We build small ultra-high-vacuum chambers and buy in the pump that holds each one at pressure once it has been roughed out. We want our own: a sputter-ion pump with its magnet and a tee at its inlet.

1. Speed: 20 L/s class. We accept no less than 18 L/s of nitrogen at the pump's own inlet, at 1e-6 mbar.
2. Small air leaks bring in argon. The pump must hold it without pressure bursts.
3. It must hold 1e-10 mbar, with a helium leak rate below 1e-9 mbar L/s.
4. Our supplies give +7 kV through an SHV 10 kV cable. A separate M4 earth terminal must stay connected when the cable is off.
5. The tee has two open CF40 ports in line, one for the chamber and one for the roughing valve, with faces 63 mm from its centre. The mating bolt holes may sit at any angle. The tee must come off the pump.
6. Our frame holds the pump from either side by two M8 bolts, 60 mm apart on a level line, that reach up to 8 mm into it.
7. It is baked at 120 °C complete, and at 400 °C with anything that cannot take that removed.
8. Pump and magnet, without the tee, go into a bay 125 mm wide. One person fits the whole unit, so it weighs at most 15 kg.
9. Life: 30,000 hours at 1e-6 mbar, after which the worn parts can be renewed.
10. We need 300 a year at a factory cost of about EUR 900 each.

The maker is a general vacuum-equipment shop. It has turning, milling, sawing, laser cutting, press brakes, tube bending, stamping, spinning, TIG and resistance welding, furnaces, cleaning and painting. Outside suppliers offer castings, forgings, extrusions, plating, technical ceramics, magnets and standard vacuum fittings.

# The design

## What the brief fixes

Three loads matter: 1 bar on every wall, also at 400 °C; 7 kV inside; and the pull between the magnet poles. The positive supply settles the circuit. A triode needs negative high voltage, so this is a diode: a live anode between two earthed cathodes.

The inlet limits the speed. Its 34.8 mm bore passes 9.5 cm² × 11.8 L/s per cm² × 0.5 for its length = 56 L/s. The cells must therefore bind far more than 18 L/s. I use 35 cells, 16 mm across and 20 mm long, estimated at 60 L/s. With the passages inside the body, about 20 L/s is left at the flange.

## A narrow pocket over a wide channel

The magnet wants thin cells between close poles. The 38.1 mm inlet tube wants width.

| Choice | Option | Result |
|---|---|---|
| Body | Plain box, 61 wide | Poles 64 apart need 75 mm of ferrite for the same field, so the yoke is 161 wide: too wide for the bay |
| | Plain box, 38 wide | 33 inside does not admit the tube |
| | **Inverted T, 38 above 61** | Poles 41 apart, 48 mm of ferrite |
| Magnet | Neodymium | Common grades weaken at 120 °C |
| | Samarium-cobalt | Takes the heat, costs several times more |
| | **Ferrite** | Heavy, but within 15 kg and cheap |
| Cathodes | Two titanium | Argon is released in bursts |
| | **One titanium, one tantalum** | Tantalum throws argon back as neutral atoms, which are buried in the anode |
| Access | Bolted floor | Needs a long rectangular metal seal and heavy rims |
| | **Welded floor** | Light and tight, but must be cut open |

## Walls that take 1 bar without widening the gap

Every millimetre of wall adds two to the magnet gap. The pocket wall spans about 90 mm. As a strip held at both edges it sees 0.1 × 90² / (2 × 2.5²) = 65 MPa at 2.5 mm. At 2 mm it would see 101 MPa, and 304L yields at about 100 MPa at 400 °C. So the walls are 2.5 mm.

The roof is 4 mm, because it carries the yoke's two posts in seats 1.5 mm deep. It thins to a 2.5 mm lip at its edge, so every body seam joins 2.5 mm to 2.5 mm and melts right through.

## A magnet that lifts off

The blocks are 162 × 101 × 24 mm, with 1.5 mm between each and the pocket. The field is about 0.17 T: 0.39 T × 48/89 = 0.21 T, less leakage. The pull between the poles is 0.17² × 0.0164 m² / (2µ₀) ≈ 190 N. A U-shaped yoke bears it and returns the flux. At the magnets' top edge the gap's flux alone puts 0.17 T × 162 × 101 / (11 × 175) ≈ 1.44 T in each leg, and mild steel begins to saturate at about 1.6 T. The sum with leakage has still to be done before release; if it comes out too high, the yoke must be thicker.

Two M6 screws hold the yoke to the posts. With them out, yoke and magnets lift off for the 400 °C bake. The frame's M8 holes are in both legs, drilled 10 mm deep where the leg is 11 mm thick, so no bolt reaches the ferrite.

## Holding 7 kV, and letting the cathodes move

The anode hangs on four alumina stand-offs, 15 mm long. An earthed steel cup round each keeps sputtered metal from bridging it. Live metal clears earth by 3.5 mm at the roof and at the cups' rims. It clears the titanium by 4.25 mm and the tantalum by 4.75 mm.

Steel outgrows tantalum by 153 × 11e-6 × 380 K ≈ 0.64 mm at 400 °C. Each cathode is therefore tight at one end and slides on shoulder screws at the other, with a 1.5 mm gap.

## Ports that turn

The tee's flanges are knife-edge inserts in loose bolt rings, so the open ports meet any hole pattern. The pump's own flange can then be fixed, in one piece. The joint's M6 × 35 bolts have 8 mm left after washer and flanges. They screw into 6 mm thick plate nuts, which need no spanner behind the inlet flange.

## Materials and processes at 300 a year

This volume pays for jigs but not for dies or patterns.

| Pieces | Material | Process and what it asks |
|---|---|---|
| Side walls, anode brackets, supports, strap, magnet covers | 304L | Laser, press brake; holes clear of bends |
| Floor, end walls, wall brackets, data plate | 304L | Laser |
| Roof | 304L | Blank, milled lip and post seats |
| Inlet flange, inserts, rings | 304L | Turned; the flange's and rings' holes and grooves milled |
| Posts, shields | 304L | Turned |
| Inlet and branch tubes, anode cells | 304L | Cut from stock tube |
| Plate nuts | 304L | Laser, milled, tapped |
| Cathodes | Titanium grade 2; tantalum | Laser, folded at two thicknesses' radius; screwed, as titanium does not weld to steel |
| Yoke | S235 | Flat bar, two hot bends, seats milled afterwards, painted |
| Spacers; badge | Aluminium | Sawn; laser |

Bought: magnets, weld tee, feedthrough with SHV jack, stand-offs, gasket, earth stud and fasteners. Vented screws close the stand-offs' blind threads, so no gas is trapped. No zinc, plastic or grease is inside.

## The floor goes in last

1. Weld brackets, posts, inlet and earth stud to their walls, then join the walls and roof. Leak-test and wash.
2. Spot weld the anode; add strap, stand-offs, shields, supports and cathodes.
3. Slide this element up through the open floor and screw its feet to the wall brackets. The feet are 52 mm wide and the opening 56 mm.
4. Weld in the feedthrough from inside, and its pin to the strap.
5. Weld the floor, leak-test and bake.
6. Fit the covers round the magnets, bond these into the yoke, magnetise, lower the yoke over the pocket and screw it down.
7. Bolt on the tee with a new gasket.

## Check against the brief

| Need | Verdict |
|---|---|
| 1. 18 L/s | To be tested; estimated 19 to 22 at 7 kV. The tee lowers what the chamber sees |
| 2. Argon | To be tested |
| 3. 1e-10 mbar, leak rate | To be tested, the leak rate on every pump |
| 4. Supply and earth | Met: SHV jack, M4 stud on the body. The jack's sizes must be confirmed with its supplier |
| 5. Ports | Met: CF40, 63 mm from centre, rings turn; tee bolted on |
| 6. Frame | Met: M8, 60 apart, threaded 8 deep, both sides. On one side the frame must stay clear of the badge, which is 1.5 mm proud and begins 7 mm below the holes' line; the buyer has still to be asked whether it does, or the badge must move |
| 7. Bakes | To be tested at 120 °C, not met at 400 °C. The pocket wall has its margin there, 65 MPa against about 100 MPa, but the bare body needs a cradle (below), which has still to be designed |
| 8. Width, mass | Met as drawn: 112.5 mm over the badge; about 13.6 kg (yoke 5.5, magnets 4.0, body and the rest 3.0, tee 1.1). Thicker cathodes add to both, which must then be checked again |
| 9. Life | Not met by the sum below; renewal is not shown yet |
| 10. EUR 900 | Not costed: suppliers' prices and shop hours must be added up before release; ferrite, folded sheet and standard fittings serve it, thicker tantalum does not |

These weak spots are still open:

- **Life.** About 0.55 mA for 30,000 hours is 3.7e23 ions. If half strike the titanium and each frees one atom, 93 mm³ goes per cell. That is a 9 mm hole through the 1.5 mm sheet. At the same rate the other half make an 11 mm hole in the 1 mm tantalum. Both cathodes must be thicker opposite the cells; a wear trial has to show by how much. The magnet gap widens for it, as shorter cells would cost speed.
- **Field.** 0.17 T lies above the usual 0.10 to 0.15 T, so the discharge needs proving.
- **Renewal.** The floor and feedthrough welds must be cut to reach the cathodes. Where to cut, and how the edges then take a new floor and feedthrough, must be worked out before release.
- **Hot bake.** The frame holds the yoke, so the bare body then hangs on its tee. A steel cradle must carry the pump from below before the yoke is loosened, and the body until it is back. Its height and what it stands on have to be settled with the buyer, from the frame.

The thicker cathodes with their wider gap, and the cradle, are not in the model below yet, and both hold up its release.

design.py (build123d, millimetres) builds the pieces and their assembly, and ends with product, the parts list, where each made piece names the folder of its shop programs. Its other words: bodies: what moves as one, the first standing still; joins: how the copies of a body hold; joints: a tree, each at 0 in the pose drawn; stops: copies that meet at the end of a range; order: each copy with the way it comes from, and how far; show: about six seconds of the product at work; stands: false if it is held, hung or bolted down; mounted: what a wall, door or bench holds; part_of: the larger machine; yearly: how many are made in a year; spec: the ratings, loads, sizes and flows of such a product.

FILE: design.py
"""Diode ion pump, 20 L/s, with its magnet and a CF40 tee."""
from math import cos, pi, radians, sin, sqrt, tan

from build123d import *

# Lengths count from the middle of the pump, heights from the inlet's axis.

# CF40 (2.75 inch) flange, gasket and tube
CF_D, CF_T, CF_BORE, CF_EDGE = 69.9, 12.7, 35, 0.8
CF_HOLES, CF_HOLE, CF_CIRCLE, HOLE_EDGE = 6, 6.7, 58.7, 0.3
RECESS_D, RECESS_FLOOR = 48.3, 1.2
KNIFE_D, KNIFE_DEPTH, KNIFE_ANGLE, KNIFE_BACK = 41.9, 0.65, 20, 0.2
RECESS_R = 0.75  # at the foot of the fixed flange's recess wall, clear of the gasket
LEAK_W, LEAK_DEPTH = 1.5, 1.2
INSERT_D, INSERT_DEPTH, RING_BORE = 48.2, 7.6, 39  # the tee's flanges are rotatable, the inlet's is fixed
TUBE_D, TUBE_WALL, SOCKET_D = 38.1, 1.65, 38.4
SETBACK = 5  # flange face to tube end
GASKET_D, GASKET_BORE, GASKET_T = 48.1, 37, 2  # flat as bought, drawn with the knife edges' bite
BOLT_D, BOLT_L, WASHER_T = 6, 35, 1.6  # class A4-80: the gasket needs about 6.5 kN of each
NUT_W, NUT_WEB, NUT_PITCH = 11, 3, CF_CIRCLE * sin(pi / CF_HOLES)
NUT_T = BOLT_D

# Inlet and tee
INLET_REACH, TEE_ARM, COLLAR_L, COLLAR_R = 37, 63, 24, 4
INLET_CLOCK, RING_CLOCK = 41, -12  # where the leak grooves point
RING_PLAY = (RING_BORE - TUBE_D) / 2
RING_SLIDE = TEE_ARM - CF_T - TUBE_D / 2 - COLLAR_R + sqrt(RING_PLAY * (2 * COLLAR_R - RING_PLAY))  # back to the collar

# Body: every seam joins 2.5 mm to 2.5 mm and is TIG welded right through, with argon inside
LENGTH = 175
WALL, ROOF_T, ROOF_W, ROOF_LIP = 2.5, 4, 20, 2  # the roof carries the yoke, and is thinned to a lip at its seams
POCKET_W, CHANNEL_W = 38, 61
FLOOR_Z, SHOULDER_Z, ROOF_Z = -23, 23, 117.5
FLOOR_END_PLAY, FLOOR_SIDE_PLAY = 0.4, 0.3  # the floor goes in last, between walls that are already welded
BEAD, BEAD_R = 0.7, 0.7  # the end walls' rims melt into beads, which stand proud only below the magnets
EARTH_D, EARTH_L, EARTH_Z, EARTH_PAD_D, EARTH_PAD_T, EARTH_WASHER_T = 4, 10, 45, 9, 1.5, 0.8  # earth stud on the far wall
INSIDE_L = LENGTH - 2 * WALL
INLET_TUBE_L = INLET_REACH - SETBACK + WALL
BRANCH_TUBE_L = TEE_ARM - SETBACK - COLLAR_L

# Magnet assembly: about 0.17 T across the cells
MAGNET_L, MAGNET_H, MAGNET_T, MAGNET_GAP = 162, 101, 24, 41
YOKE_T, YOKE_R, YOKE_BOTTOM, YOKE_TOP = 12, 14, 24.5, 165
SEAT_DEPTH, SEAT_Y = 1, MAGNET_GAP / 2 + MAGNET_T  # the magnets' seats are milled after bending and set the gap
LEG_Y = SEAT_Y - SEAT_DEPTH + YOKE_T / 2
MOUNT_D, MOUNT_SINK, MOUNT_PITCH, MOUNT_Z = 8, 9.5, 60, 109
MOUNT_THREAD, MOUNT_DRILLED = 8, 10  # blind, so that no bolt reaches the ferrite
YOKE_HOLE, YOKE_SINK, YOKE_HEAD, YOKE_SCREW_L = 6.6, 13.6, 13.4, 25
POST_D, POST_THREAD, POST_DRILLED = 14, 15, 19
PILOT_D, PILOT_DEPTH, PILOT_PLAY = 8, 1.5, 0.1  # the posts' seats in the roof
SPIGOT_D, SPIGOT_L = PILOT_D - PILOT_PLAY, 1.2
POST_H = YOKE_TOP - YOKE_T - ROOF_Z
COVER_T, COVER_W, COVER_H, COVER_EAR, COVER_EAR_R = 1, 23, 102, 35, 5
COVER_L = LENGTH + 0.4  # inside, to pass over the painted yoke
COVER_Y = MAGNET_GAP / 2 - 0.5  # the covers' edges stand before the ferrite and guide it over the pocket
COVER_RELIEF = 1.5  # notches beside the bends
COVER_RETURN = 12
COVER_SCREW_Y, COVER_SCREW_Z, COVER_SCREW_L, COVER_THREAD, COVER_DRILLED = 51, 119, 8, 9, 12
MAGNET_Z = YOKE_BOTTOM + COVER_T + COVER_H / 2
SEAT_TOP = MAGNET_Z + MAGNET_H / 2
SPACER_T, SPACER_W, SPACER_H = 6, 22, 99
BADGE_W, BADGE_H, BADGE_T, BADGE_R, BADGE_Z = 45, 46, 1.5, 0.5, 79
DATA_W, DATA_H, DATA_T, DATA_R, DATA_Z = 18, 51, 0.8, 2, 70.5

# Pumping element: 35 cells at 7 kV bind about 60 L/s of nitrogen, of which 20 are left at the inlet flange
CELL_D, CELL_WALL, CELL_L, COLUMNS, ROWS, ANODE_Z = 16, 0.5, 20, 7, 5, 70
CATHODE_H, CATHODE_LIP_Y, WALL_GAP = 82, 1.5, 0.75
CATHODE_BEND = 2  # inside radius in thicknesses, as titanium grade 2 sheet needs (ASTM B265)
TITANIUM_T, TANTALUM_T = 1.5, 1
CATHODE_SCREW_Y, CATHODE_SCREW_PITCH, NOTCH_D = 6, 70, 9
# Each cathode is screwed tight at one end and slides on shoulder screws at the other: at 450 C the steel outgrows it by up to 0.75
GROWTH_GAP, GUIDE_D, GUIDE_L, GUIDE_THREAD, GUIDE_HOLE = 1.5, 4, 4, 4, 4.5
BRACKET_T, BRACKET_W, BRACKET_TOP, TAB_Z, TAB_SCREW_X = 1.5, 12, 107, 22, 40
STANDOFF_D, STANDOFF_L, STANDOFF_THREAD, STANDOFF_PITCH = 8, 15, 6, 3 * CELL_D
SHIELD_D, SHIELD_H, SHIELD_T = 14, 12.5, 1
SUPPORT_T, SUPPORT_R, SUPPORT_W, SUPPORT_TOP = 3, 4, 22, 111
FOOT_Z, FOOT_W, FOOT_SCREW_X, FOOT_SCREW_Y = 15, 52, 62.5, 21
LEDGE_W, LEDGE_T = 11, 3
LEDGE_Y = CHANNEL_W / 2 - WALL - LEDGE_W / 2
STRAP_T, STRAP_W, STRAP_X, STRAP_END, STRAP_SLOT = 1, 9, 50, -7, 2.6
SCREW_D, SCREW_L, SCREW_HOLE, SCREW_EDGE, LOCK_T = 3, 8, 3.4, 5, 0.8
ANODE_SCREW_L, STANDOFF_SCREW_L, VENT_D = 6, 10, 0.8  # drilled through, to vent the standoffs' blind threads
SLOT_L, SLOT_W = 5.5, 3.8  # feet and strap are set to the welded body
ANODE_X = COLUMNS * CELL_D / 2
SUPPORT_X = ANODE_X + BRACKET_T + STANDOFF_L + SHIELD_T
CATHODE_X = SUPPORT_X + SUPPORT_T
CATHODE_Y = POCKET_W / 2 - WALL - WALL_GAP  # their backs; the anode clears the titanium by 4.25 and the tantalum by 4.75

# Weld-in feedthrough with an SHV 10 kV bayonet jack, measured outward from the far wall
ADAPTOR_D, ADAPTOR_WALL, ADAPTOR_L, ADAPTOR_COLLAR_D, ADAPTOR_END_T = 19, 1.5, 18, 22, 3
PORT_D = ADAPTOR_D + 0.2
JACK_D, JACK_BORE, JACK_END, LUG_D, LUG_SPAN, LUG_BACK = 9.6, 8.4, 45, 2, 11, 4.2  # SHV bayonet, barrel and lugs only
CERAMIC_IN, CERAMIC_OUT, WELL_D, WELL_FLOOR = 2, 42, 4.8, 24  # the pin lies deep in a well, out of a finger's reach
PIN_D, PIN_IN, PIN_OUT, TIP_D = 2.4, -41, 33, 1.3

# Folded pieces: middle line, thickness, inside radius
SIDE_FOLD = ([(ROOF_W / 2, ROOF_Z - WALL / 2), ((POCKET_W - WALL) / 2, ROOF_Z - WALL / 2),
              ((POCKET_W - WALL) / 2, SHOULDER_Z - WALL / 2), ((CHANNEL_W - WALL) / 2, SHOULDER_Z - WALL / 2),
              ((CHANNEL_W - WALL) / 2, FLOOR_Z)], WALL, WALL)
YOKE_FOLD = ([(-LEG_Y, YOKE_BOTTOM), (-LEG_Y, YOKE_TOP - YOKE_T / 2),
              (LEG_Y, YOKE_TOP - YOKE_T / 2), (LEG_Y, YOKE_BOTTOM)], YOKE_T, YOKE_R)
COVER_X, COVER_Z = (COVER_L + COVER_T) / 2, (COVER_H + COVER_T) / 2
COVER_FOLD = ([(COVER_RETURN - COVER_X, -COVER_Z), (-COVER_X, -COVER_Z), (-COVER_X, COVER_Z),
               (COVER_X, COVER_Z), (COVER_X, -COVER_Z), (COVER_X - COVER_RETURN, -COVER_Z)], COVER_T, COVER_T)
BRACKET_FOLD = ([(ANODE_X + BRACKET_T / 2, BRACKET_TOP), (ANODE_X + BRACKET_T / 2, TAB_Z + BRACKET_T / 2),
                 (TAB_SCREW_X - SCREW_EDGE, TAB_Z + BRACKET_T / 2)], BRACKET_T, BRACKET_T)
SUPPORT_FOLD = ([(SUPPORT_X + SUPPORT_T / 2, SUPPORT_TOP), (SUPPORT_X + SUPPORT_T / 2, FOOT_Z - SUPPORT_T / 2),
                 (FOOT_SCREW_X - BRACKET_W / 2, FOOT_Z - SUPPORT_T / 2)], SUPPORT_T, SUPPORT_R)
STRAP_FOLD = ([(TAB_SCREW_X - SCREW_EDGE, TAB_Z - STRAP_T / 2), (STRAP_X, TAB_Z - STRAP_T / 2), (STRAP_X, STRAP_END)], STRAP_T, STRAP_T)

UP, DOWN = (Align.CENTER, Align.CENTER, Align.MIN), (Align.CENTER, Align.CENTER, Align.MAX)
EDGE = 0.5  # small chamfers
CORE = {3: 2.5, 6: 5, 8: 6.8}  # tap drills


def cathode_fold(t):
    """A shallow tray: one lip lies on its support, the other stands off by the growth gap."""
    fixed, free, y = -CATHODE_X - t / 2, CATHODE_X + GROWTH_GAP + t / 2, CATHODE_Y - t / 2
    return [(fixed, CATHODE_LIP_Y), (fixed, y), (free, y), (free, CATHODE_LIP_Y)], t, CATHODE_BEND * t


def knife_edge(out_d):
    """The CF40 sealing face, from the bore out to that diameter."""
    fall = (out_d - KNIFE_D) / 2 * tan(radians(KNIFE_ANGLE))
    return [(CF_BORE / 2, -RECESS_FLOOR), (KNIFE_D / 2 - KNIFE_BACK, -RECESS_FLOOR),
            (KNIFE_D / 2, -KNIFE_DEPTH), (out_d / 2, -KNIFE_DEPTH - fall)]


def folded(plane, fold, width):
    """A strip with square bends, along a middle line in that plane."""
    line, t, r = fold
    points = [Vector(point) for point in line]
    with BuildPart() as sheet:
        with BuildSketch(plane):
            with BuildLine():
                here = points[0]
                for corner, after in zip(points[1:], points[2:]):
                    leg = Line(here, corner + (here - corner).normalized() * (r + t / 2))
                    here = corner + (after - corner).normalized() * (r + t / 2)
                    TangentArc(leg @ 1, here, tangent=leg % 1)
                Line(here, points[-1])
            trace(line_width=t)
        extrude(amount=width / 2, both=True)
    return sheet.part


def turned(*profile):
    with BuildPart() as piece:
        with BuildSketch(Plane.XZ):
            Polygon(*profile, align=None)
        revolve(axis=Axis.Z)
    return piece.part


def tube(d, wall, length):
    with BuildPart() as piece:
        Cylinder(d / 2, length, align=UP)
        Hole(d / 2 - wall)
    return piece.part


def plate(w, h, t, r=0):
    with BuildPart() as piece:
        Box(w, h, t, align=UP)
        if r:
            fillet(piece.edges().filter_by(Axis.Z), r)
    return piece.part


def blind_thread(d, thread, drilled):
    """The room of a tapped hole below z = 0, with the drill's point."""
    r = CORE[d] / 2
    return turned((0, 0), (d / 2, 0), (d / 2, -thread), (r, -thread), (r, r * tan(radians(31)) - drilled), (0, -drilled))


def flange(*bore, foot_r=0):
    """A CF40 flange round a bore of that profile; the recess centres the gasket, the grooves let helium in."""
    with BuildPart() as disc:
        Cylinder(CF_D / 2, CF_T, align=DOWN)
        chamfer(disc.edges().filter_by(GeomType.CIRCLE), CF_EDGE)
        add(turned((0, 0), (RECESS_D / 2, 0), *bore, (0, -CF_T)), mode=Mode.SUBTRACT)
        if foot_r:
            fillet(disc.edges().sort_by(lambda edge: edge.distance_to((0, *bore[0])))[0], foot_r)
        with Locations(Pos(), Pos(0, 0, -CF_T) * Rot(180, 0, 0)):
            with PolarLocations(CF_CIRCLE / 2, CF_HOLES, 180 / CF_HOLES):
                CounterSinkHole(CF_HOLE / 2, CF_HOLE / 2 + HOLE_EDGE, counter_sink_angle=90)
        with GridLocations((CF_D + RECESS_D) / 2, 0, 2, 1):
            Box((CF_D - RECESS_D) / 2 + LEAK_W, LEAK_W, LEAK_DEPTH, align=DOWN, mode=Mode.SUBTRACT)
    return disc.part


def make_inlet_flange():
    socket = (CF_BORE / 2, -SETBACK), (SOCKET_D / 2, -SETBACK), (SOCKET_D / 2, -CF_T)
    return flange(*reversed(knife_edge(RECESS_D)), *socket, foot_r=RECESS_R)


def make_flange_ring():
    return flange((RECESS_D / 2, -INSERT_DEPTH), (RING_BORE / 2, -INSERT_DEPTH), (RING_BORE / 2, -CF_T))


def make_flange_insert():
    return turned((INSERT_D / 2, EDGE - INSERT_DEPTH), (INSERT_D / 2 - EDGE, -INSERT_DEPTH), (SOCKET_D / 2, -INSERT_DEPTH),
                  (SOCKET_D / 2, -SETBACK), (CF_BORE / 2, -SETBACK), *knife_edge(INSERT_D))


def make_inlet_tube():
    return tube(TUBE_D, TUBE_WALL, INLET_TUBE_L)


def make_branch_tube():
    return tube(TUBE_D, TUBE_WALL, BRANCH_TUBE_L)


def make_plate_nut():
    with BuildPart() as nut:
        with BuildSketch():
            SlotCenterToCenter(NUT_PITCH, NUT_W, rotation=90)
        extrude(amount=NUT_WEB)
        with GridLocations(0, NUT_PITCH, 1, 2):
            Cylinder(NUT_W / 2, NUT_T, align=UP)
            Hole(BOLT_D / 2)
    return nut.part


def make_side_wall():
    return folded(Plane.YZ, SIDE_FOLD, INSIDE_L)


def make_roof():
    with BuildPart() as roof:
        Box(INSIDE_L, ROOF_W, WALL, align=DOWN)
        Box(INSIDE_L - 2 * ROOF_LIP, ROOF_W - 2 * ROOF_LIP, ROOF_T, align=DOWN)
        with GridLocations(MOUNT_PITCH, 0, 2, 1):
            Hole(PILOT_D / 2, PILOT_DEPTH)
    return roof.part


def make_floor():
    return plate(INSIDE_L - FLOOR_END_PLAY, CHANNEL_W - 2 * WALL - FLOOR_SIDE_PLAY, WALL)


def end_wall(port, melted=True):
    with BuildPart() as wall:
        with BuildSketch() as outline:
            with Locations((0, FLOOR_Z - BEAD)):
                Rectangle(POCKET_W, ROOF_Z - FLOOR_Z + BEAD, align=(Align.CENTER, Align.MIN))
                Rectangle(CHANNEL_W + 2 * BEAD, SHOULDER_Z - FLOOR_Z + BEAD, align=(Align.CENTER, Align.MIN))
            for width, z, radius in ((POCKET_W, ROOF_Z, 2 * WALL), (CHANNEL_W, SHOULDER_Z, 2 * WALL),
                                     (POCKET_W, SHOULDER_Z, WALL), (CHANNEL_W, FLOOR_Z, WALL)):
                fillet([outline.vertices().sort_by_distance((s * width / 2, z, 0))[0] for s in (-1, 1)], radius)
        extrude(amount=WALL)
        if melted:
            fillet(wall.faces().filter_by(Axis.Z).edges(), BEAD_R)
        Hole(port / 2)
    return wall.part


def make_inlet_wall():
    return end_wall(SOCKET_D)


def make_far_wall():
    return end_wall(PORT_D)


def make_wall_bracket():
    with BuildPart() as bracket:
        Box(BRACKET_W, LEDGE_W, LEDGE_T, align=UP)
        with Locations((0, FOOT_SCREW_Y - LEDGE_Y)):
            Hole(SCREW_D / 2)
    return bracket.part


def make_yoke_post():
    with BuildPart() as post:
        Cylinder(POST_D / 2, POST_H, align=DOWN)
        chamfer(post.edges().sort_by(Axis.Z)[-1], EDGE)
        Cylinder(SPIGOT_D / 2, POST_H + SPIGOT_L, align=DOWN)
        add(blind_thread(BOLT_D, POST_THREAD, POST_DRILLED), mode=Mode.SUBTRACT)
    return post.part


def make_yoke():
    side = LEG_Y + YOKE_T / 2
    with BuildPart() as yoke:
        add(folded(Plane.YZ, YOKE_FOLD, LENGTH))
        with Locations((0, 0, SEAT_TOP)):
            Box(LENGTH, 2 * SEAT_Y, SEAT_TOP - YOKE_BOTTOM, align=DOWN, mode=Mode.SUBTRACT)
        with Locations((0, 0, YOKE_TOP)), GridLocations(MOUNT_PITCH, 0, 2, 1):
            CounterSinkHole(YOKE_HOLE / 2, YOKE_SINK / 2, YOKE_T, 90)
        # M8 holes for the stand
        with Locations(*[Pos(0, s * side, MOUNT_Z) * Rot(-s * 90, 0, 0) for s in (-1, 1)]), GridLocations(MOUNT_PITCH, 0, 2, 1):
            CounterSinkHole(MOUNT_D / 2, MOUNT_SINK / 2, MOUNT_THREAD, 90)
            Hole(CORE[MOUNT_D] / 2, MOUNT_DRILLED)
        thread = blind_thread(SCREW_D, COVER_THREAD, COVER_DRILLED)
        with Locations(*[Pos(s * LENGTH / 2, 0, COVER_SCREW_Z) * Rot(0, s * 90, 0) for s in (-1, 1)]):
            with GridLocations(0, 2 * COVER_SCREW_Y, 1, 2):
                add(thread, mode=Mode.SUBTRACT)
    return yoke.part


def make_magnet_cover():
    """A band round the magnet's edges, with an ear over each end of the yoke's leg."""
    ears = Plane.YZ.offset(COVER_L / 2), Plane.YZ.offset(-COVER_L / 2 - COVER_T)
    with BuildPart() as cover:
        add(folded(Plane.XZ.offset(-COVER_W / 2), COVER_FOLD, COVER_W))
        with BuildSketch(*ears) as ear:
            with Locations((COVER_W, 0)):
                Rectangle(COVER_EAR - COVER_W, COVER_H, align=(Align.MIN, Align.CENTER))
                with GridLocations(0, COVER_H, 1, 2):
                    Rectangle(2 * COVER_RELIEF, 2 * COVER_RELIEF, mode=Mode.SUBTRACT)
            fillet(ear.vertices().group_by(Axis.X)[-1].sort_by(Axis.Y)[-1], COVER_EAR_R)
            with Locations((COVER_SCREW_Y - COVER_Y, COVER_SCREW_Z - MAGNET_Z)):
                Circle(SCREW_HOLE / 2, mode=Mode.SUBTRACT)
        extrude(amount=COVER_T)
    return cover.part


def make_magnet_spacer():
    return plate(SPACER_T, SPACER_W, SPACER_H)


def make_badge():
    return plate(BADGE_W, BADGE_H, BADGE_T, BADGE_R)


def make_data_plate():
    return plate(DATA_W, DATA_H, DATA_T, DATA_R)


def make_anode_cell():
    return tube(CELL_D, CELL_WALL, CELL_L)


def make_anode_bracket():
    with BuildPart() as bracket:
        add(folded(Plane.XZ, BRACKET_FOLD, BRACKET_W))
        with Locations(Pos(ANODE_X, 0, ANODE_Z) * Rot(0, 90, 0)), GridLocations(STANDOFF_PITCH, 0, 2, 1):
            Hole(SCREW_HOLE / 2)
        with Locations((TAB_SCREW_X, 0, TAB_Z)):
            Hole(SCREW_HOLE / 2)
    return bracket.part


def make_sputter_shield():
    with BuildPart() as shield:
        Cylinder(SHIELD_D / 2, SHIELD_H, align=DOWN)
        CounterBoreHole(SCREW_HOLE / 2, SHIELD_D / 2 - SHIELD_T, SHIELD_H - SHIELD_T)
    return shield.part


def make_element_support():
    with BuildPart() as support:
        add(folded(Plane.XZ, SUPPORT_FOLD, SUPPORT_W))
        with BuildSketch(Pos(FOOT_SCREW_X, 0, FOOT_Z)):
            Rectangle(BRACKET_W, FOOT_W)
            with GridLocations(0, 2 * FOOT_SCREW_Y, 1, 2):
                SlotOverall(SLOT_L, SLOT_W, mode=Mode.SUBTRACT)
        extrude(amount=-SUPPORT_T)
        with Locations(Pos(SUPPORT_X, 0, ANODE_Z) * Rot(0, 90, 0)):
            with GridLocations(STANDOFF_PITCH, 0, 2, 1):
                Hole(SCREW_HOLE / 2)
            with GridLocations(CATHODE_SCREW_PITCH, 2 * CATHODE_SCREW_Y, 2, 2):
                Hole(SCREW_D / 2)
    return support.part


def cathode(t):
    with BuildPart() as tray:
        add(folded(Plane.XY, cathode_fold(t), CATHODE_H))
        for x, hole in ((-CATHODE_X - t, SCREW_HOLE), (CATHODE_X + GROWTH_GAP, GUIDE_HOLE)):
            with BuildSketch(Plane.YZ.offset(x)):
                with Locations((CATHODE_SCREW_Y, 0)), GridLocations(0, CATHODE_SCREW_PITCH, 1, 2):
                    Circle(hole / 2)
                with GridLocations(0, STANDOFF_PITCH, 1, 2):
                    Circle(NOTCH_D / 2)  # clears the standoffs' screws
            extrude(amount=t, mode=Mode.SUBTRACT)
    return tray.part


def make_titanium_cathode():
    return cathode(TITANIUM_T)


def make_tantalum_cathode():
    return cathode(TANTALUM_T)


def make_anode_strap():
    """It swings about its screw and is slotted for the feedthrough's pin, so that it is welded on without strain."""
    with BuildPart() as strap:
        add(folded(Plane.XZ, STRAP_FOLD, STRAP_W))
        with Locations((TAB_SCREW_X, 0, TAB_Z)):
            Hole(SCREW_HOLE / 2)
        with BuildSketch(Plane.YZ.offset(STRAP_X)):
            SlotOverall(SLOT_L, STRAP_SLOT, rotation=90)
        extrude(amount=STRAP_T, both=True, mode=Mode.SUBTRACT)
    return strap.part


# Bought parts
def make_weld_tee():
    """Butt-weld tube tee with a pulled collar: the run along y, the collar toward +x."""
    r, half, bend = TUBE_D / 2, TEE_ARM - SETBACK, TUBE_D / 2 + COLLAR_R
    with BuildSketch() as shell:
        Circle(r)
        Circle(r - TUBE_WALL, mode=Mode.SUBTRACT)
        split(bisect_by=Plane.YZ)
    with BuildPart() as tee:
        with Locations(Plane.XZ):
            add(tube(TUBE_D, TUBE_WALL, half))
        Box(TUBE_D, 2 * bend, 2 * TUBE_D, align=(Align.MIN, Align.CENTER, Align.CENTER), mode=Mode.SUBTRACT)
        revolve((Plane.XZ.offset(bend) * shell.sketch).faces(), Axis((bend, -bend, 0), (0, 0, -1)), 90)
        with BuildSketch(Plane.XY.offset(-r), Plane.XY.offset(r - TUBE_WALL)):
            Rectangle(bend, bend, align=(Align.MIN, Align.MAX))
            with Locations((bend, -bend)):
                Circle(bend, mode=Mode.SUBTRACT)
        extrude(amount=TUBE_WALL)
        mirror(about=Plane.XZ)
        with Locations(Plane.YZ.offset(bend)):
            add(tube(TUBE_D, TUBE_WALL, COLLAR_L - bend))
    return tee.part


def make_feedthrough_sleeve():
    """The stainless adaptor stops on its collar, with its lip flush inside the wall, where it is welded."""
    with BuildPart() as sleeve:
        with Locations((0, 0, -WALL)):
            Cylinder(ADAPTOR_D / 2, WALL + ADAPTOR_L, align=UP)
        Cylinder(ADAPTOR_COLLAR_D / 2, WALL, align=UP)
        Cylinder(JACK_D / 2, JACK_END, align=UP)
        with Locations((0, 0, JACK_END - LUG_BACK)):
            Cylinder(LUG_D / 2, LUG_SPAN, rotation=(90, 0, 0))
        Hole(ADAPTOR_D / 2 - ADAPTOR_WALL, ADAPTOR_L - ADAPTOR_END_T)
        Hole(JACK_BORE / 2)
    return sleeve.part


def make_feedthrough_insulator():
    """It lies back in the adaptor, out of the way of sputtered metal; its brazed seal cups are left out"""
    with BuildPart() as insulator:
        with Locations((0, 0, CERAMIC_OUT)):
            Cylinder(JACK_BORE / 2, CERAMIC_OUT - CERAMIC_IN, align=DOWN)
            CounterBoreHole(PIN_D / 2, WELL_D / 2, CERAMIC_OUT - WELL_FLOOR)
    return insulator.part


def make_feedthrough_pin():
    with BuildPart() as pin:
        with Locations((0, 0, WELL_FLOOR)):
            Cylinder(PIN_D / 2, WELL_FLOOR - PIN_IN, align=DOWN)
            Cylinder(TIP_D / 2, PIN_OUT - WELL_FLOOR, align=UP)
    return pin.part


def make_standoff():
    with BuildPart() as standoff:
        Cylinder(STANDOFF_D / 2, STANDOFF_L, align=UP)
        with Locations((0, 0, 0), (0, 0, STANDOFF_L)):
            Hole(SCREW_D / 2, STANDOFF_THREAD)
    return standoff.part


def make_gasket():
    bite = turned(*knife_edge(RECESS_D)[1:])
    with BuildPart() as gasket:
        Cylinder(GASKET_D / 2, GASKET_T)
        Hole(GASKET_BORE / 2)
        with Locations(Pos(), Rot(180, 0, 0)):
            add(bite, mode=Mode.SUBTRACT)
    return gasket.part


def make_magnet():
    return plate(MAGNET_L, MAGNET_T, MAGNET_H)


def make_washer():
    return tube(12, 2.8, WASHER_T)


def make_flange_bolt():
    with BuildPart() as bolt:
        with BuildSketch():
            RegularPolygon(5, 6, major_radius=False, rotation=30)
        extrude(amount=4)
        add(turned((0, 0), (6, 0), (6, 3.3), (4.8, 4), (0, 4)), mode=Mode.INTERSECT)
        Cylinder(BOLT_D / 2, BOLT_L, align=DOWN)
    return bolt.part


def make_yoke_screw():
    with BuildPart() as screw:
        add(turned((0, 0), (YOKE_HEAD / 2, 0), (BOLT_D / 2, (BOLT_D - YOKE_HEAD) / 2),
                   (BOLT_D / 2, -YOKE_SCREW_L), (0, -YOKE_SCREW_L)))
        with BuildSketch():
            RegularPolygon(2, 6, major_radius=False)
        extrude(amount=-3, mode=Mode.SUBTRACT)
    return screw.part


def make_cover_screw():
    with BuildPart() as screw:
        with Locations((0, 0, -0.7)):
            Sphere(3.2)
        split(bisect_by=Plane.XY)
        with Locations((0, 0, 1.2)):
            Box(7, 0.8, 2, align=UP, mode=Mode.SUBTRACT)
        Cylinder(SCREW_D / 2, COVER_SCREW_L, align=DOWN)
    return screw.part


def make_element_screw(length=SCREW_L, vented=False):
    with BuildPart() as screw:
        Cylinder(2.8, 2.4, align=UP)
        fillet(screw.edges().sort_by(Axis.Z)[-1], 1.3)
        with Locations(Pos(0, 0, 2.4), Pos(0, 0, 2.4) * Rot(0, 0, 90)):
            Box(2.8, 0.6, 1.4, align=DOWN, mode=Mode.SUBTRACT)
        Cylinder(SCREW_D / 2, length, align=DOWN)
        if vented:
            Hole(VENT_D / 2)
    return screw.part


def make_anode_screw():
    return make_element_screw(ANODE_SCREW_L, vented=True)


def make_standoff_screw():
    return make_element_screw(STANDOFF_SCREW_L, vented=True)


def make_guide_screw():
    with BuildPart() as screw:
        Cylinder(SCREW_D / 2, GUIDE_THREAD, align=DOWN)
        Cylinder(GUIDE_D / 2, GUIDE_L, align=UP)
        with Locations((0, 0, GUIDE_L)):
            Cylinder(3, 3, align=UP)
        with BuildSketch(screw.faces().sort_by(Axis.Z)[-1]):
            RegularPolygon(1, 6, major_radius=False)
        extrude(amount=-2, mode=Mode.SUBTRACT)
    return screw.part


def make_lock_washer():
    return tube(6.2, 1.55, LOCK_T)  # pressed flat, without its split


def hex_nut(d, flats, height):
    with BuildPart() as nut:
        with BuildSketch():
            RegularPolygon(flats / 2, 6, major_radius=False)
        extrude(amount=height)
        Hole(d / 2)
    return nut.part


def make_strap_nut():
    return hex_nut(SCREW_D, 5.5, 2.4)


def make_earth_stud():
    with BuildPart() as stud:
        Cylinder(EARTH_PAD_D / 2, EARTH_PAD_T, align=UP)
        Cylinder(EARTH_D / 2, EARTH_L, align=UP)
    return stud.part


def make_earth_washer():
    return tube(9, 2.35, EARTH_WASHER_T)


def make_earth_nut():
    return hex_nut(EARTH_D, 7, 3.2)


# Places; a port's z axis points out of its face
PUMP = Pos(0, 0, CF_D / 2)
BOTH = [PUMP, PUMP * Rot(0, 0, 180)]
JOINT_X = -LENGTH / 2 - INLET_REACH
BRANCH = PUMP * Pos(JOINT_X, 0, 0) * Rot(INLET_CLOCK, 0, 0) * Rot(0, 90, 0)
INLET = BRANCH * Rot(180, 0, 0)
TEE = PUMP * Pos(JOINT_X - TEE_ARM, 0, 0)
NEAR_PORT = TEE * Rot(90, 0, RING_CLOCK) * Pos(0, 0, TEE_ARM)
FAR_PORT = TEE * Rot(-90, 0, 90) * Pos(0, 0, TEE_ARM)
PORTS = [BRANCH, NEAR_PORT, FAR_PORT]
FEEDTHROUGH = PUMP * Pos(LENGTH / 2, 0, 0) * Rot(0, 90, 0)
EARTH = Pos(0, 0, EARTH_Z) * FEEDTHROUGH
BOLTS = [BRANCH * at for at in PolarLocations(CF_CIRCLE / 2, CF_HOLES, 180 / CF_HOLES)]
PLATE_NUTS = [BRANCH * Rot(0, 0, turn) * Pos(CF_CIRCLE / 2 * cos(pi / CF_HOLES), 0, CF_T) for turn in (60, 180, 300)]
POSTS = [PUMP * Pos(s * MOUNT_PITCH / 2, 0, YOKE_TOP - YOKE_T) for s in (-1, 1)]
CELLS = [PUMP * Pos(0, CELL_L / 2, ANODE_Z) * Rot(90, 0, 0) * at for at in GridLocations(CELL_D, CELL_D, COLUMNS, ROWS)]
SHIELDS = [end * Pos(SUPPORT_X, 0, ANODE_Z + s * STANDOFF_PITCH / 2) * Rot(0, -90, 0) for end in BOTH for s in (-1, 1)]
STANDOFF_SCREWS = [at * Rot(180, 0, 0) * Pos(0, 0, SUPPORT_T) for at in SHIELDS]
POLES = [side * Pos(0, MAGNET_GAP / 2, MAGNET_Z) for side in BOTH]
SPACERS = [pole * Pos(s * (MAGNET_L + SPACER_T) / 2, SPACER_W / 2, -SPACER_H / 2) for pole in POLES for s in (-1, 1)]
COVER_SCREWS = [end * Pos(COVER_L / 2 + COVER_T, s * COVER_SCREW_Y, COVER_SCREW_Z) * Rot(0, 90, 20) for end in BOTH for s in (-1, 1)]
LIP_HEIGHTS = [ANODE_Z + s * CATHODE_SCREW_PITCH / 2 for s in (-1, 1)]
GUIDE_SCREWS = [PUMP * Pos(CATHODE_X, s * CATHODE_SCREW_Y, z) * Rot(0, 90, 0) for s in (-1, 1) for z in LIP_HEIGHTS]
CATHODE_SCREWS = [PUMP * Pos(-CATHODE_X - t, s * CATHODE_SCREW_Y, z) * Rot(0, -90, 0)
                  for s, t in ((-1, TITANIUM_T), (1, TANTALUM_T)) for z in LIP_HEIGHTS]
FOOT_SCREWS = [PUMP * Pos(0, 0, FOOT_Z - SUPPORT_T) * at * Rot(180, 0, 0) for at in GridLocations(2 * FOOT_SCREW_X, 2 * FOOT_SCREW_Y, 2, 2)]
TAB_SCREW = PUMP * Pos(TAB_SCREW_X, 0, TAB_Z - STRAP_T) * Rot(180, 0, 0)
ELEMENT_SCREWS = [*CATHODE_SCREWS, *FOOT_SCREWS, TAB_SCREW]

if __name__ == "__main__":
    side_wall, wall_bracket, post = make_side_wall(), make_wall_bracket(), make_yoke_post()
    ring, insert = make_flange_ring(), make_flange_insert()
    bolt, washer, plate_nut = make_flange_bolt(), make_washer(), make_plate_nut()
    cell, bracket, support = make_anode_cell(), make_anode_bracket(), make_element_support()
    standoff, shield, screw = make_standoff(), make_sputter_shield(), make_element_screw()
    anode_screw, standoff_screw, guide_screw = make_anode_screw(), make_standoff_screw(), make_guide_screw()
    magnet, spacer, cover = make_magnet(), make_magnet_spacer(), make_magnet_cover()
    cover_screw, yoke_screw, lock_washer = make_cover_screw(), make_yoke_screw(), make_lock_washer()
    assembly = Compound(children=[
        *[side * side_wall for side in BOTH],  # Side wall
        PUMP * Pos(0, 0, ROOF_Z) * make_roof(),  # Roof-1
        PUMP * Pos(0, 0, FLOOR_Z) * make_floor(),  # Floor-1
        PUMP * Pos(-LENGTH / 2, 0, 0) * Rot(0, 90, 90) * make_inlet_wall(),  # Inlet wall-1
        PUMP * Pos(INSIDE_L / 2, 0, 0) * Rot(0, 90, 90) * make_far_wall(),  # Far wall-1
        *[side * Pos(s * FOOT_SCREW_X, LEDGE_Y, FOOT_Z) * wall_bracket for side in BOTH for s in (-1, 1)],  # Wall bracket
        *[at * post for at in POSTS],  # Yoke post
        INLET * Pos(0, 0, -SETBACK - INLET_TUBE_L) * make_inlet_tube(),  # Inlet tube-1
        INLET * make_inlet_flange(),  # Inlet flange-1
        TEE * make_weld_tee(),  # Weld tee-1
        BRANCH * Pos(0, 0, -SETBACK - BRANCH_TUBE_L) * make_branch_tube(),  # Branch tube-1
        *[port * insert for port in PORTS],  # Flange insert
        *[port * ring for port in PORTS],  # Flange ring
        BRANCH * make_gasket(),  # Gasket-1
        *[at * Pos(0, 0, -CF_T - WASHER_T) * washer for at in BOLTS],  # Washer
        *[at * Pos(0, 0, -CF_T - WASHER_T) * Rot(180, 0, 0) * bolt for at in BOLTS],  # Flange bolt
        *[at * plate_nut for at in PLATE_NUTS],  # Plate nut
        *[at * cell for at in CELLS],  # Anode cell
        *[end * bracket for end in BOTH],  # Anode bracket
        *[at * Pos(0, 0, SUPPORT_X - ANODE_X) * anode_screw for at in SHIELDS],  # Anode screw
        *[at * Pos(0, 0, SHIELD_T) * standoff for at in SHIELDS],  # Standoff
        *[at * Pos(0, 0, SHIELD_H) * shield for at in SHIELDS],  # Sputter shield
        *[end * support for end in BOTH],  # Element support
        PUMP * Pos(0, 0, ANODE_Z) * Rot(180, 0, 0) * make_titanium_cathode(),  # Titanium cathode-1
        PUMP * Pos(0, 0, ANODE_Z) * make_tantalum_cathode(),  # Tantalum cathode-1
        PUMP * make_anode_strap(),  # Anode strap-1
        *[at * lock_washer for at in ELEMENT_SCREWS + STANDOFF_SCREWS],  # Lock washer
        *[at * Pos(0, 0, LOCK_T) * screw for at in ELEMENT_SCREWS],  # Element screw
        *[at * Pos(0, 0, LOCK_T) * standoff_screw for at in STANDOFF_SCREWS],  # Standoff screw
        *[at * guide_screw for at in GUIDE_SCREWS],  # Guide screw
        PUMP * Pos(TAB_SCREW_X, 0, TAB_Z + BRACKET_T) * make_strap_nut(),  # Strap nut-1
        FEEDTHROUGH * make_feedthrough_sleeve(),  # Feedthrough sleeve-1
        FEEDTHROUGH * make_feedthrough_insulator(),  # Feedthrough insulator-1
        FEEDTHROUGH * make_feedthrough_pin(),  # Feedthrough pin-1
        EARTH * make_earth_stud(),  # Earth stud-1
        EARTH * Pos(0, 0, EARTH_PAD_T) * make_earth_washer(),  # Earth washer-1
        EARTH * Pos(0, 0, EARTH_PAD_T + EARTH_WASHER_T) * make_earth_nut(),  # Earth nut-1
        PUMP * make_yoke(),  # Yoke-1
        *[pole * Pos(0, MAGNET_T / 2, -MAGNET_H / 2) * magnet for pole in POLES],  # Magnet
        *[at * spacer for at in SPACERS],  # Magnet spacer
        *[side * Pos(0, COVER_Y, MAGNET_Z) * cover for side in BOTH],  # Magnet cover
        *[at * cover_screw for at in COVER_SCREWS],  # Cover screw
        *[at * Pos(0, 0, YOKE_T - (YOKE_SINK - YOKE_HEAD) / 2) * yoke_screw for at in POSTS],  # Yoke screw
        PUMP * Pos(0, -LEG_Y - YOKE_T / 2, BADGE_Z) * Rot(90, 0, 0) * make_badge(),  # Badge-1
        PUMP * Pos(-LENGTH / 2, 0, DATA_Z) * Rot(0, -90, 90) * make_data_plate(),  # Data plate-1
    ])


def made(material, finish, *names):
    return {name: {"folder": name.lower().replace(" ", "_"), "material": material, "finish": finish} for name in names}


def fastener(name, grams, start, end, d=SCREW_D, pitch=0.5):
    return {"bought": name, "material": "stainless steel 316", "finish": "stainless", "grams": grams,
            "threads": [{"male": True, "d": d, "pitch": pitch, "from": [0, 0, start], "to": [0, 0, end]}]}


def copies(name, first, last):
    return [f"{name}-{n}" for n in range(first, last + 1)]


def put(way, travel, *names):
    return {"put": list(names), "from": list(way), "travel": travel}


def group(name, first, *steps):
    return {"group": name, "steps": [{"put": [first]}, *steps]}


X, Y, Z = Vector(1, 0, 0), Vector(0, 1, 0), Vector(0, 0, 1)
open_ports = [("near ring", 2, Y), ("far ring", 3, -Y)]
cells = copies("Anode cell", 1, COLUMNS * ROWS)
shell = ["Side wall-1", "Side wall-2", "Roof-1", "Floor-1"]
feedthrough = ["Feedthrough sleeve-1", "Feedthrough insulator-1", "Feedthrough pin-1"]
tig_welds = [
    *[(side, lid) for side in shell[:2] for lid in shell[2:]],
    *[(end, wall) for end in ("Inlet wall-1", "Far wall-1") for wall in shell],
    *[(f"Wall bracket-{n + 1}", shell[n // 2]) for n in range(4)],
    *[(f"Anode screw-{n + 1}", f"Anode bracket-{n // 2 + 1}") for n in range(4)],
    ("Yoke post-1", "Roof-1"), ("Yoke post-2", "Roof-1"), ("Feedthrough sleeve-1", "Far wall-1"), ("Feedthrough pin-1", "Anode strap-1"),
    ("Inlet tube-1", "Inlet wall-1"), ("Inlet tube-1", "Inlet flange-1"), ("Branch tube-1", "Flange insert-1"),
    ("Weld tee-1", "Branch tube-1"), ("Weld tee-1", "Flange insert-2"), ("Weld tee-1", "Flange insert-3")]
spot_welds = [
    *[(cells[n - 1], cells[n]) for n in range(len(cells)) if n % ROWS], *zip(cells, cells[ROWS:]),
    *[("Anode bracket-1", name) for name in cells[-ROWS:]], *[("Anode bracket-2", name) for name in cells[:ROWS]],
    ("Data plate-1", "Inlet wall-1"), ("Earth stud-1", "Far wall-1")]
# Heat-proof silicone; the magnets also cling to the yoke by themselves
glued = [("Badge-1", "Yoke-1"), ("Magnet-1", "Yoke-1"), ("Magnet-2", "Yoke-1"),
         *[(f"Magnet spacer-{n + 1}", f"Magnet-{n // 2 + 1}") for n in range(4)]]

product = {
    "name": "Diode ion pump, 20 L/s, with magnet and CF40 tee",
    "yearly": 300,
    "pieces": {
        **made("stainless steel 304L", "stainless", "Side wall", "Roof", "Floor", "Inlet wall", "Far wall", "Wall bracket",
               "Yoke post", "Inlet tube", "Inlet flange", "Branch tube", "Flange insert", "Flange ring", "Plate nut",
               "Anode cell", "Anode bracket", "Sputter shield", "Element support", "Anode strap", "Magnet cover", "Data plate"),
        **made("titanium grade 2", "titanium", "Titanium cathode"),
        **made("tantalum", "tantalum", "Tantalum cathode"),
        **made("mild steel S235", "#0f5fd0 paint", "Yoke"),
        **made("aluminium 6061-T6", "aluminium", "Magnet spacer"),
        **made("aluminium 5052-H32", "aluminium", "Badge"),
        **{f"Feedthrough {part}": {"bought": "coaxial vacuum feedthrough SHV 10 kV, weld adaptor 19 in 304L, bakeable to 450 C",
                                   "material": material, "finish": finish, "grams": grams}
           for part, material, finish, grams in (("sleeve", "stainless steel 304L", "stainless", 22),
                                                 ("insulator", "ceramic Al2O3", "white ceramic", 5),
                                                 ("pin", "stainless steel 304", "stainless", 2.5))},
        "Standoff": {"bought": f"alumina standoff insulator {STANDOFF_D} x {STANDOFF_L}, unglazed, tapped M3 at both ends",
                     "material": "ceramic Al2O3", "finish": "white ceramic", "grams": 2.6,
                     "threads": [{"male": False, "d": SCREW_D, "pitch": 0.5, "from": [0, 0, mouth], "to": [0, 0, floor]}
                                 for mouth, floor in ((0, STANDOFF_THREAD), (STANDOFF_L, STANDOFF_L - STANDOFF_THREAD))]},
        "Weld tee": {"bought": "butt-weld tube tee 38.1 x 1.65, short pulled outlet, 304L", "material": "stainless steel 304L",
                     "finish": "stainless", "grams": 170},
        "Magnet": {"bought": f"ferrite block magnet {MAGNET_L} x {MAGNET_H} x {MAGNET_T}, grade C8, ground to order",
                   "material": "ferrite magnet", "finish": "#2b2b2d ceramic", "grams": 2005},
        "Gasket": {"bought": "CF copper gasket CF40", "material": "copper OFHC", "finish": "copper", "grams": 14},
        "Flange bolt": {"bought": f"ISO4017 M6x{BOLT_L}", "material": "stainless steel 316", "finish": "stainless"},
        "Washer": {"bought": "ISO7089 M6", "finish": "stainless"},
        "Element screw": {"bought": f"ISO7045 M3x{SCREW_L}", "material": "stainless steel 316", "finish": "stainless"},
        "Anode screw": fastener(f"vented pan head screw M3 x {ANODE_SCREW_L}", 0.7, 0, -ANODE_SCREW_L),
        "Standoff screw": fastener(f"vented pan head screw M3 x {STANDOFF_SCREW_L}", 0.9, 0, -STANDOFF_SCREW_L),
        "Guide screw": fastener(f"shoulder screw {GUIDE_D} x {GUIDE_L}, M3, A4", 1.2, 0, -GUIDE_THREAD),
        "Earth stud": fastener(f"earthing weld stud M4 x {EARTH_L}, flange {EARTH_PAD_D}, A4", 1.4, 2, EARTH_L, EARTH_D, 0.7),
        "Earth washer": {"bought": "ISO7089 M4", "finish": "stainless"},
        "Earth nut": {"bought": "ISO4032 M4", "material": "stainless steel 304", "finish": "stainless"},
        "Strap nut": {"bought": "ISO4032 M3", "material": "stainless steel 316", "finish": "stainless"},
        "Lock washer": {"bought": "spring lock washer M3, DIN 127 B, 3.1 x 6.2 x 0.8", "material": "stainless spring steel 301",
                        "finish": "stainless", "grams": 0.1},
        "Yoke screw": {"bought": f"ISO10642 M6x{YOKE_SCREW_L}", "finish": "stainless"},
        "Cover screw": {"bought": f"slotted round head screw M3 x {COVER_SCREW_L}", "material": "stainless steel 304",
                        "finish": "stainless", "grams": 0.7,
                        "threads": [{"male": True, "d": SCREW_D, "pitch": 0.5, "from": [0, 0, 0], "to": [0, 0, -COVER_SCREW_L]}]},
    },
    "bodies": {"pump": [], **{name: [f"Flange ring-{n}"] for name, n, _ in open_ports}},
    "joins": [*[[*pair, "weld"] for pair in tig_welds + spot_welds], *[[*pair, "glue"] for pair in glued]],
    # An open port's ring is free between the knife-edge insert and the tee's collar, until its mate's bolts clamp it
    "joints": [{"name": name, "type": "turn-slide", "on": "pump", "moves": name, "at": TEE.position, "axis": inward,
                "range": [0, RING_SLIDE]} for name, _, inward in open_ports],
    "stops": [{"joint": f"{name}.slide", "at": at, "between": [f"Flange ring-{n}", stop]}
              for name, n, _ in open_ports for at, stop in ((0, f"Flange insert-{n}"), (RING_SLIDE, "Weld tee-1"))],
    "order": [
        # Brackets and posts are welded in jigs
        group("far side", "Side wall-1", put(-Y, 20, *copies("Wall bracket", 1, 2))),
        group("near side", "Side wall-2", put(Y, 20, *copies("Wall bracket", 3, 4))),
        group("roof", "Roof-1", put(Z, 10, *copies("Yoke post", 1, 2))),
        group("inlet", "Inlet wall-1", put(-X, 10, "Data plate-1"), put(-X, 10, "Inlet tube-1"), put(-X, 20, "Inlet flange-1")),
        group("far end", "Far wall-1", put(X, 10, "Earth stud-1")),
        *[group(f"bracket {n}", f"Anode bracket-{n}", put(way, 10, *copies("Anode screw", 2 * n - 1, 2 * n))) for n, way in ((1, -X), (2, X))],
        group("element", cells[0], *[put(X + Z, 20, name) for name in cells[1:]],
              put(X, 30, "@bracket 1"), put(-X, 30, "@bracket 2"), put(-Z, 20, "Anode strap-1"),
              put(Y, 20, "Strap nut-1"), put(-Z, 40, "Lock washer-9"), put(-Z, 45, "Element screw-9"),
              put(X, 10, *copies("Standoff", 1, 2)), put(-X, 10, *copies("Standoff", 3, 4)),
              put(X, 20, *copies("Sputter shield", 1, 2)), put(-X, 20, *copies("Sputter shield", 3, 4)),
              put(X, 25, "Element support-1"), put(-X, 25, "Element support-2"),
              put(X, 10, *copies("Lock washer", 10, 11)), put(-X, 10, *copies("Lock washer", 12, 13)),
              put(X, 15, *copies("Standoff screw", 1, 2)), put(-X, 15, *copies("Standoff screw", 3, 4)),
              put(-Y, 30, "Titanium cathode-1"), put(Y, 30, "Tantalum cathode-1"), put(X, 15, *copies("Guide screw", 1, 4)),
              put(-X, 10, *copies("Lock washer", 1, 4)), put(-X, 15, *copies("Element screw", 1, 4))),
        {"put": ["@roof"]}, put(Y, 30, "@far side"), put(-Y, 30, "@near side"), put(-X, 20, "@inlet"), put(X, 20, "@far end"),
        # The open body is leak tested and washed here, and the floor by itself: no liquid enters once the element is in
        put(-Z, 145, "@element"), put(-Z, 50, *copies("Lock washer", 5, 8)), put(-Z, 60, *copies("Element screw", 5, 8)),
        put(X, 60, *feedthrough), put(-Z, 10, "Floor-1"),
        put(X, 15, "Earth washer-1"), put(X, 15, "Earth nut-1"),
        group("branch ring", "Flange ring-1", put(-X, 10, *copies("Washer", 1, CF_HOLES)),
              put(-X, 40, *copies("Flange bolt", 1, CF_HOLES))),
        group("tee", "Weld tee-1", put(X, 10, "Branch tube-1"), put(X, 25, "@branch ring"), put(X, 35, "Flange insert-1"),
              put(-Y, 20, "Flange ring-2"), put(-Y, 15, "Flange insert-2"), put(Y, 20, "Flange ring-3"), put(Y, 15, "Flange insert-3")),
        *[group(f"pole {n}", f"Magnet-{n}", put(Z, 110, *copies("Magnet spacer", 2 * n - 1, 2 * n)), put(way, 45, f"Magnet cover-{n}"))
          for n, way in ((1, -Y), (2, Y))],
        # Each block is laid square onto its glue, against the seat's shoulder; the assembly is magnetised last
        group("magnet", "Yoke-1", *[{"put": [f"@pole {n}"], "path": [way * 5, Z * -110]} for n, way in ((1, -Y), (2, Y))],
              put(X, 15, *copies("Cover screw", 1, 2)), put(-X, 15, *copies("Cover screw", 3, 4))),
        put(Z, 140, "@magnet"), put(Z, 30, *copies("Yoke screw", 1, 2)),
        put(-X, 10, "Gasket-1"), put(-X, 30, "@tee"),
        *[{"put": [f"Plate nut-{n}"], "path": [X * 10, Plane(at).x_dir * 150]} for n, at in enumerate(PLATE_NUTS, 1)],
        put(-Y, 10, "Badge-1"),
    ],
    "show": [{"move": {f"{name}.{how}": to for name, _, _ in open_ports}, "seconds": 2}
             for how, to in (("slide", 15), ("turn", 120), ("slide", 0))],
    "stands": False,
    "mounted": ["Yoke-1"],  # bolted to a stand by its M8 holes; both ports of the tee are still open
    "part_of": "ultra-high vacuum system",
    "spec": {
        "mates": [*[[f"Flange insert-{n}", "CF40 flange", port.position, Plane(port).z_dir] for n, port in enumerate(PORTS, 1)],
                  ["Inlet flange-1", "CF40 flange", INLET.position, Plane(INLET).z_dir],
                  ["Gasket-1", "CF40 gasket"], ["Feedthrough sleeve-1", "SHV 10 kV jack"], ["Yoke-1", "M8"]],
        "vacuum": [*shell, "Inlet wall-1", "Far wall-1", "Inlet tube-1", "Inlet flange-1", "Branch tube-1", "Weld tee-1",
                   *copies("Flange insert", 1, 3), "Gasket-1", *feedthrough],
        # The pump has no outlet: "out" lies in the cells, where the gas is bound
        "flows": [{"of": "vacuum", "bar": -1, "in": (port * Pos(0, 0, -CF_T)).position, "out": (PUMP * Pos(0, 0, ANODE_Z)).position}
                  for port in (NEAR_PORT, FAR_PORT)],
        "loads": [{"in": "Side wall-1", "bar": -1}],
        "mbar": 1e-11, "bake_c": 150, "volts": 7000, "watts": 4,
    },
}
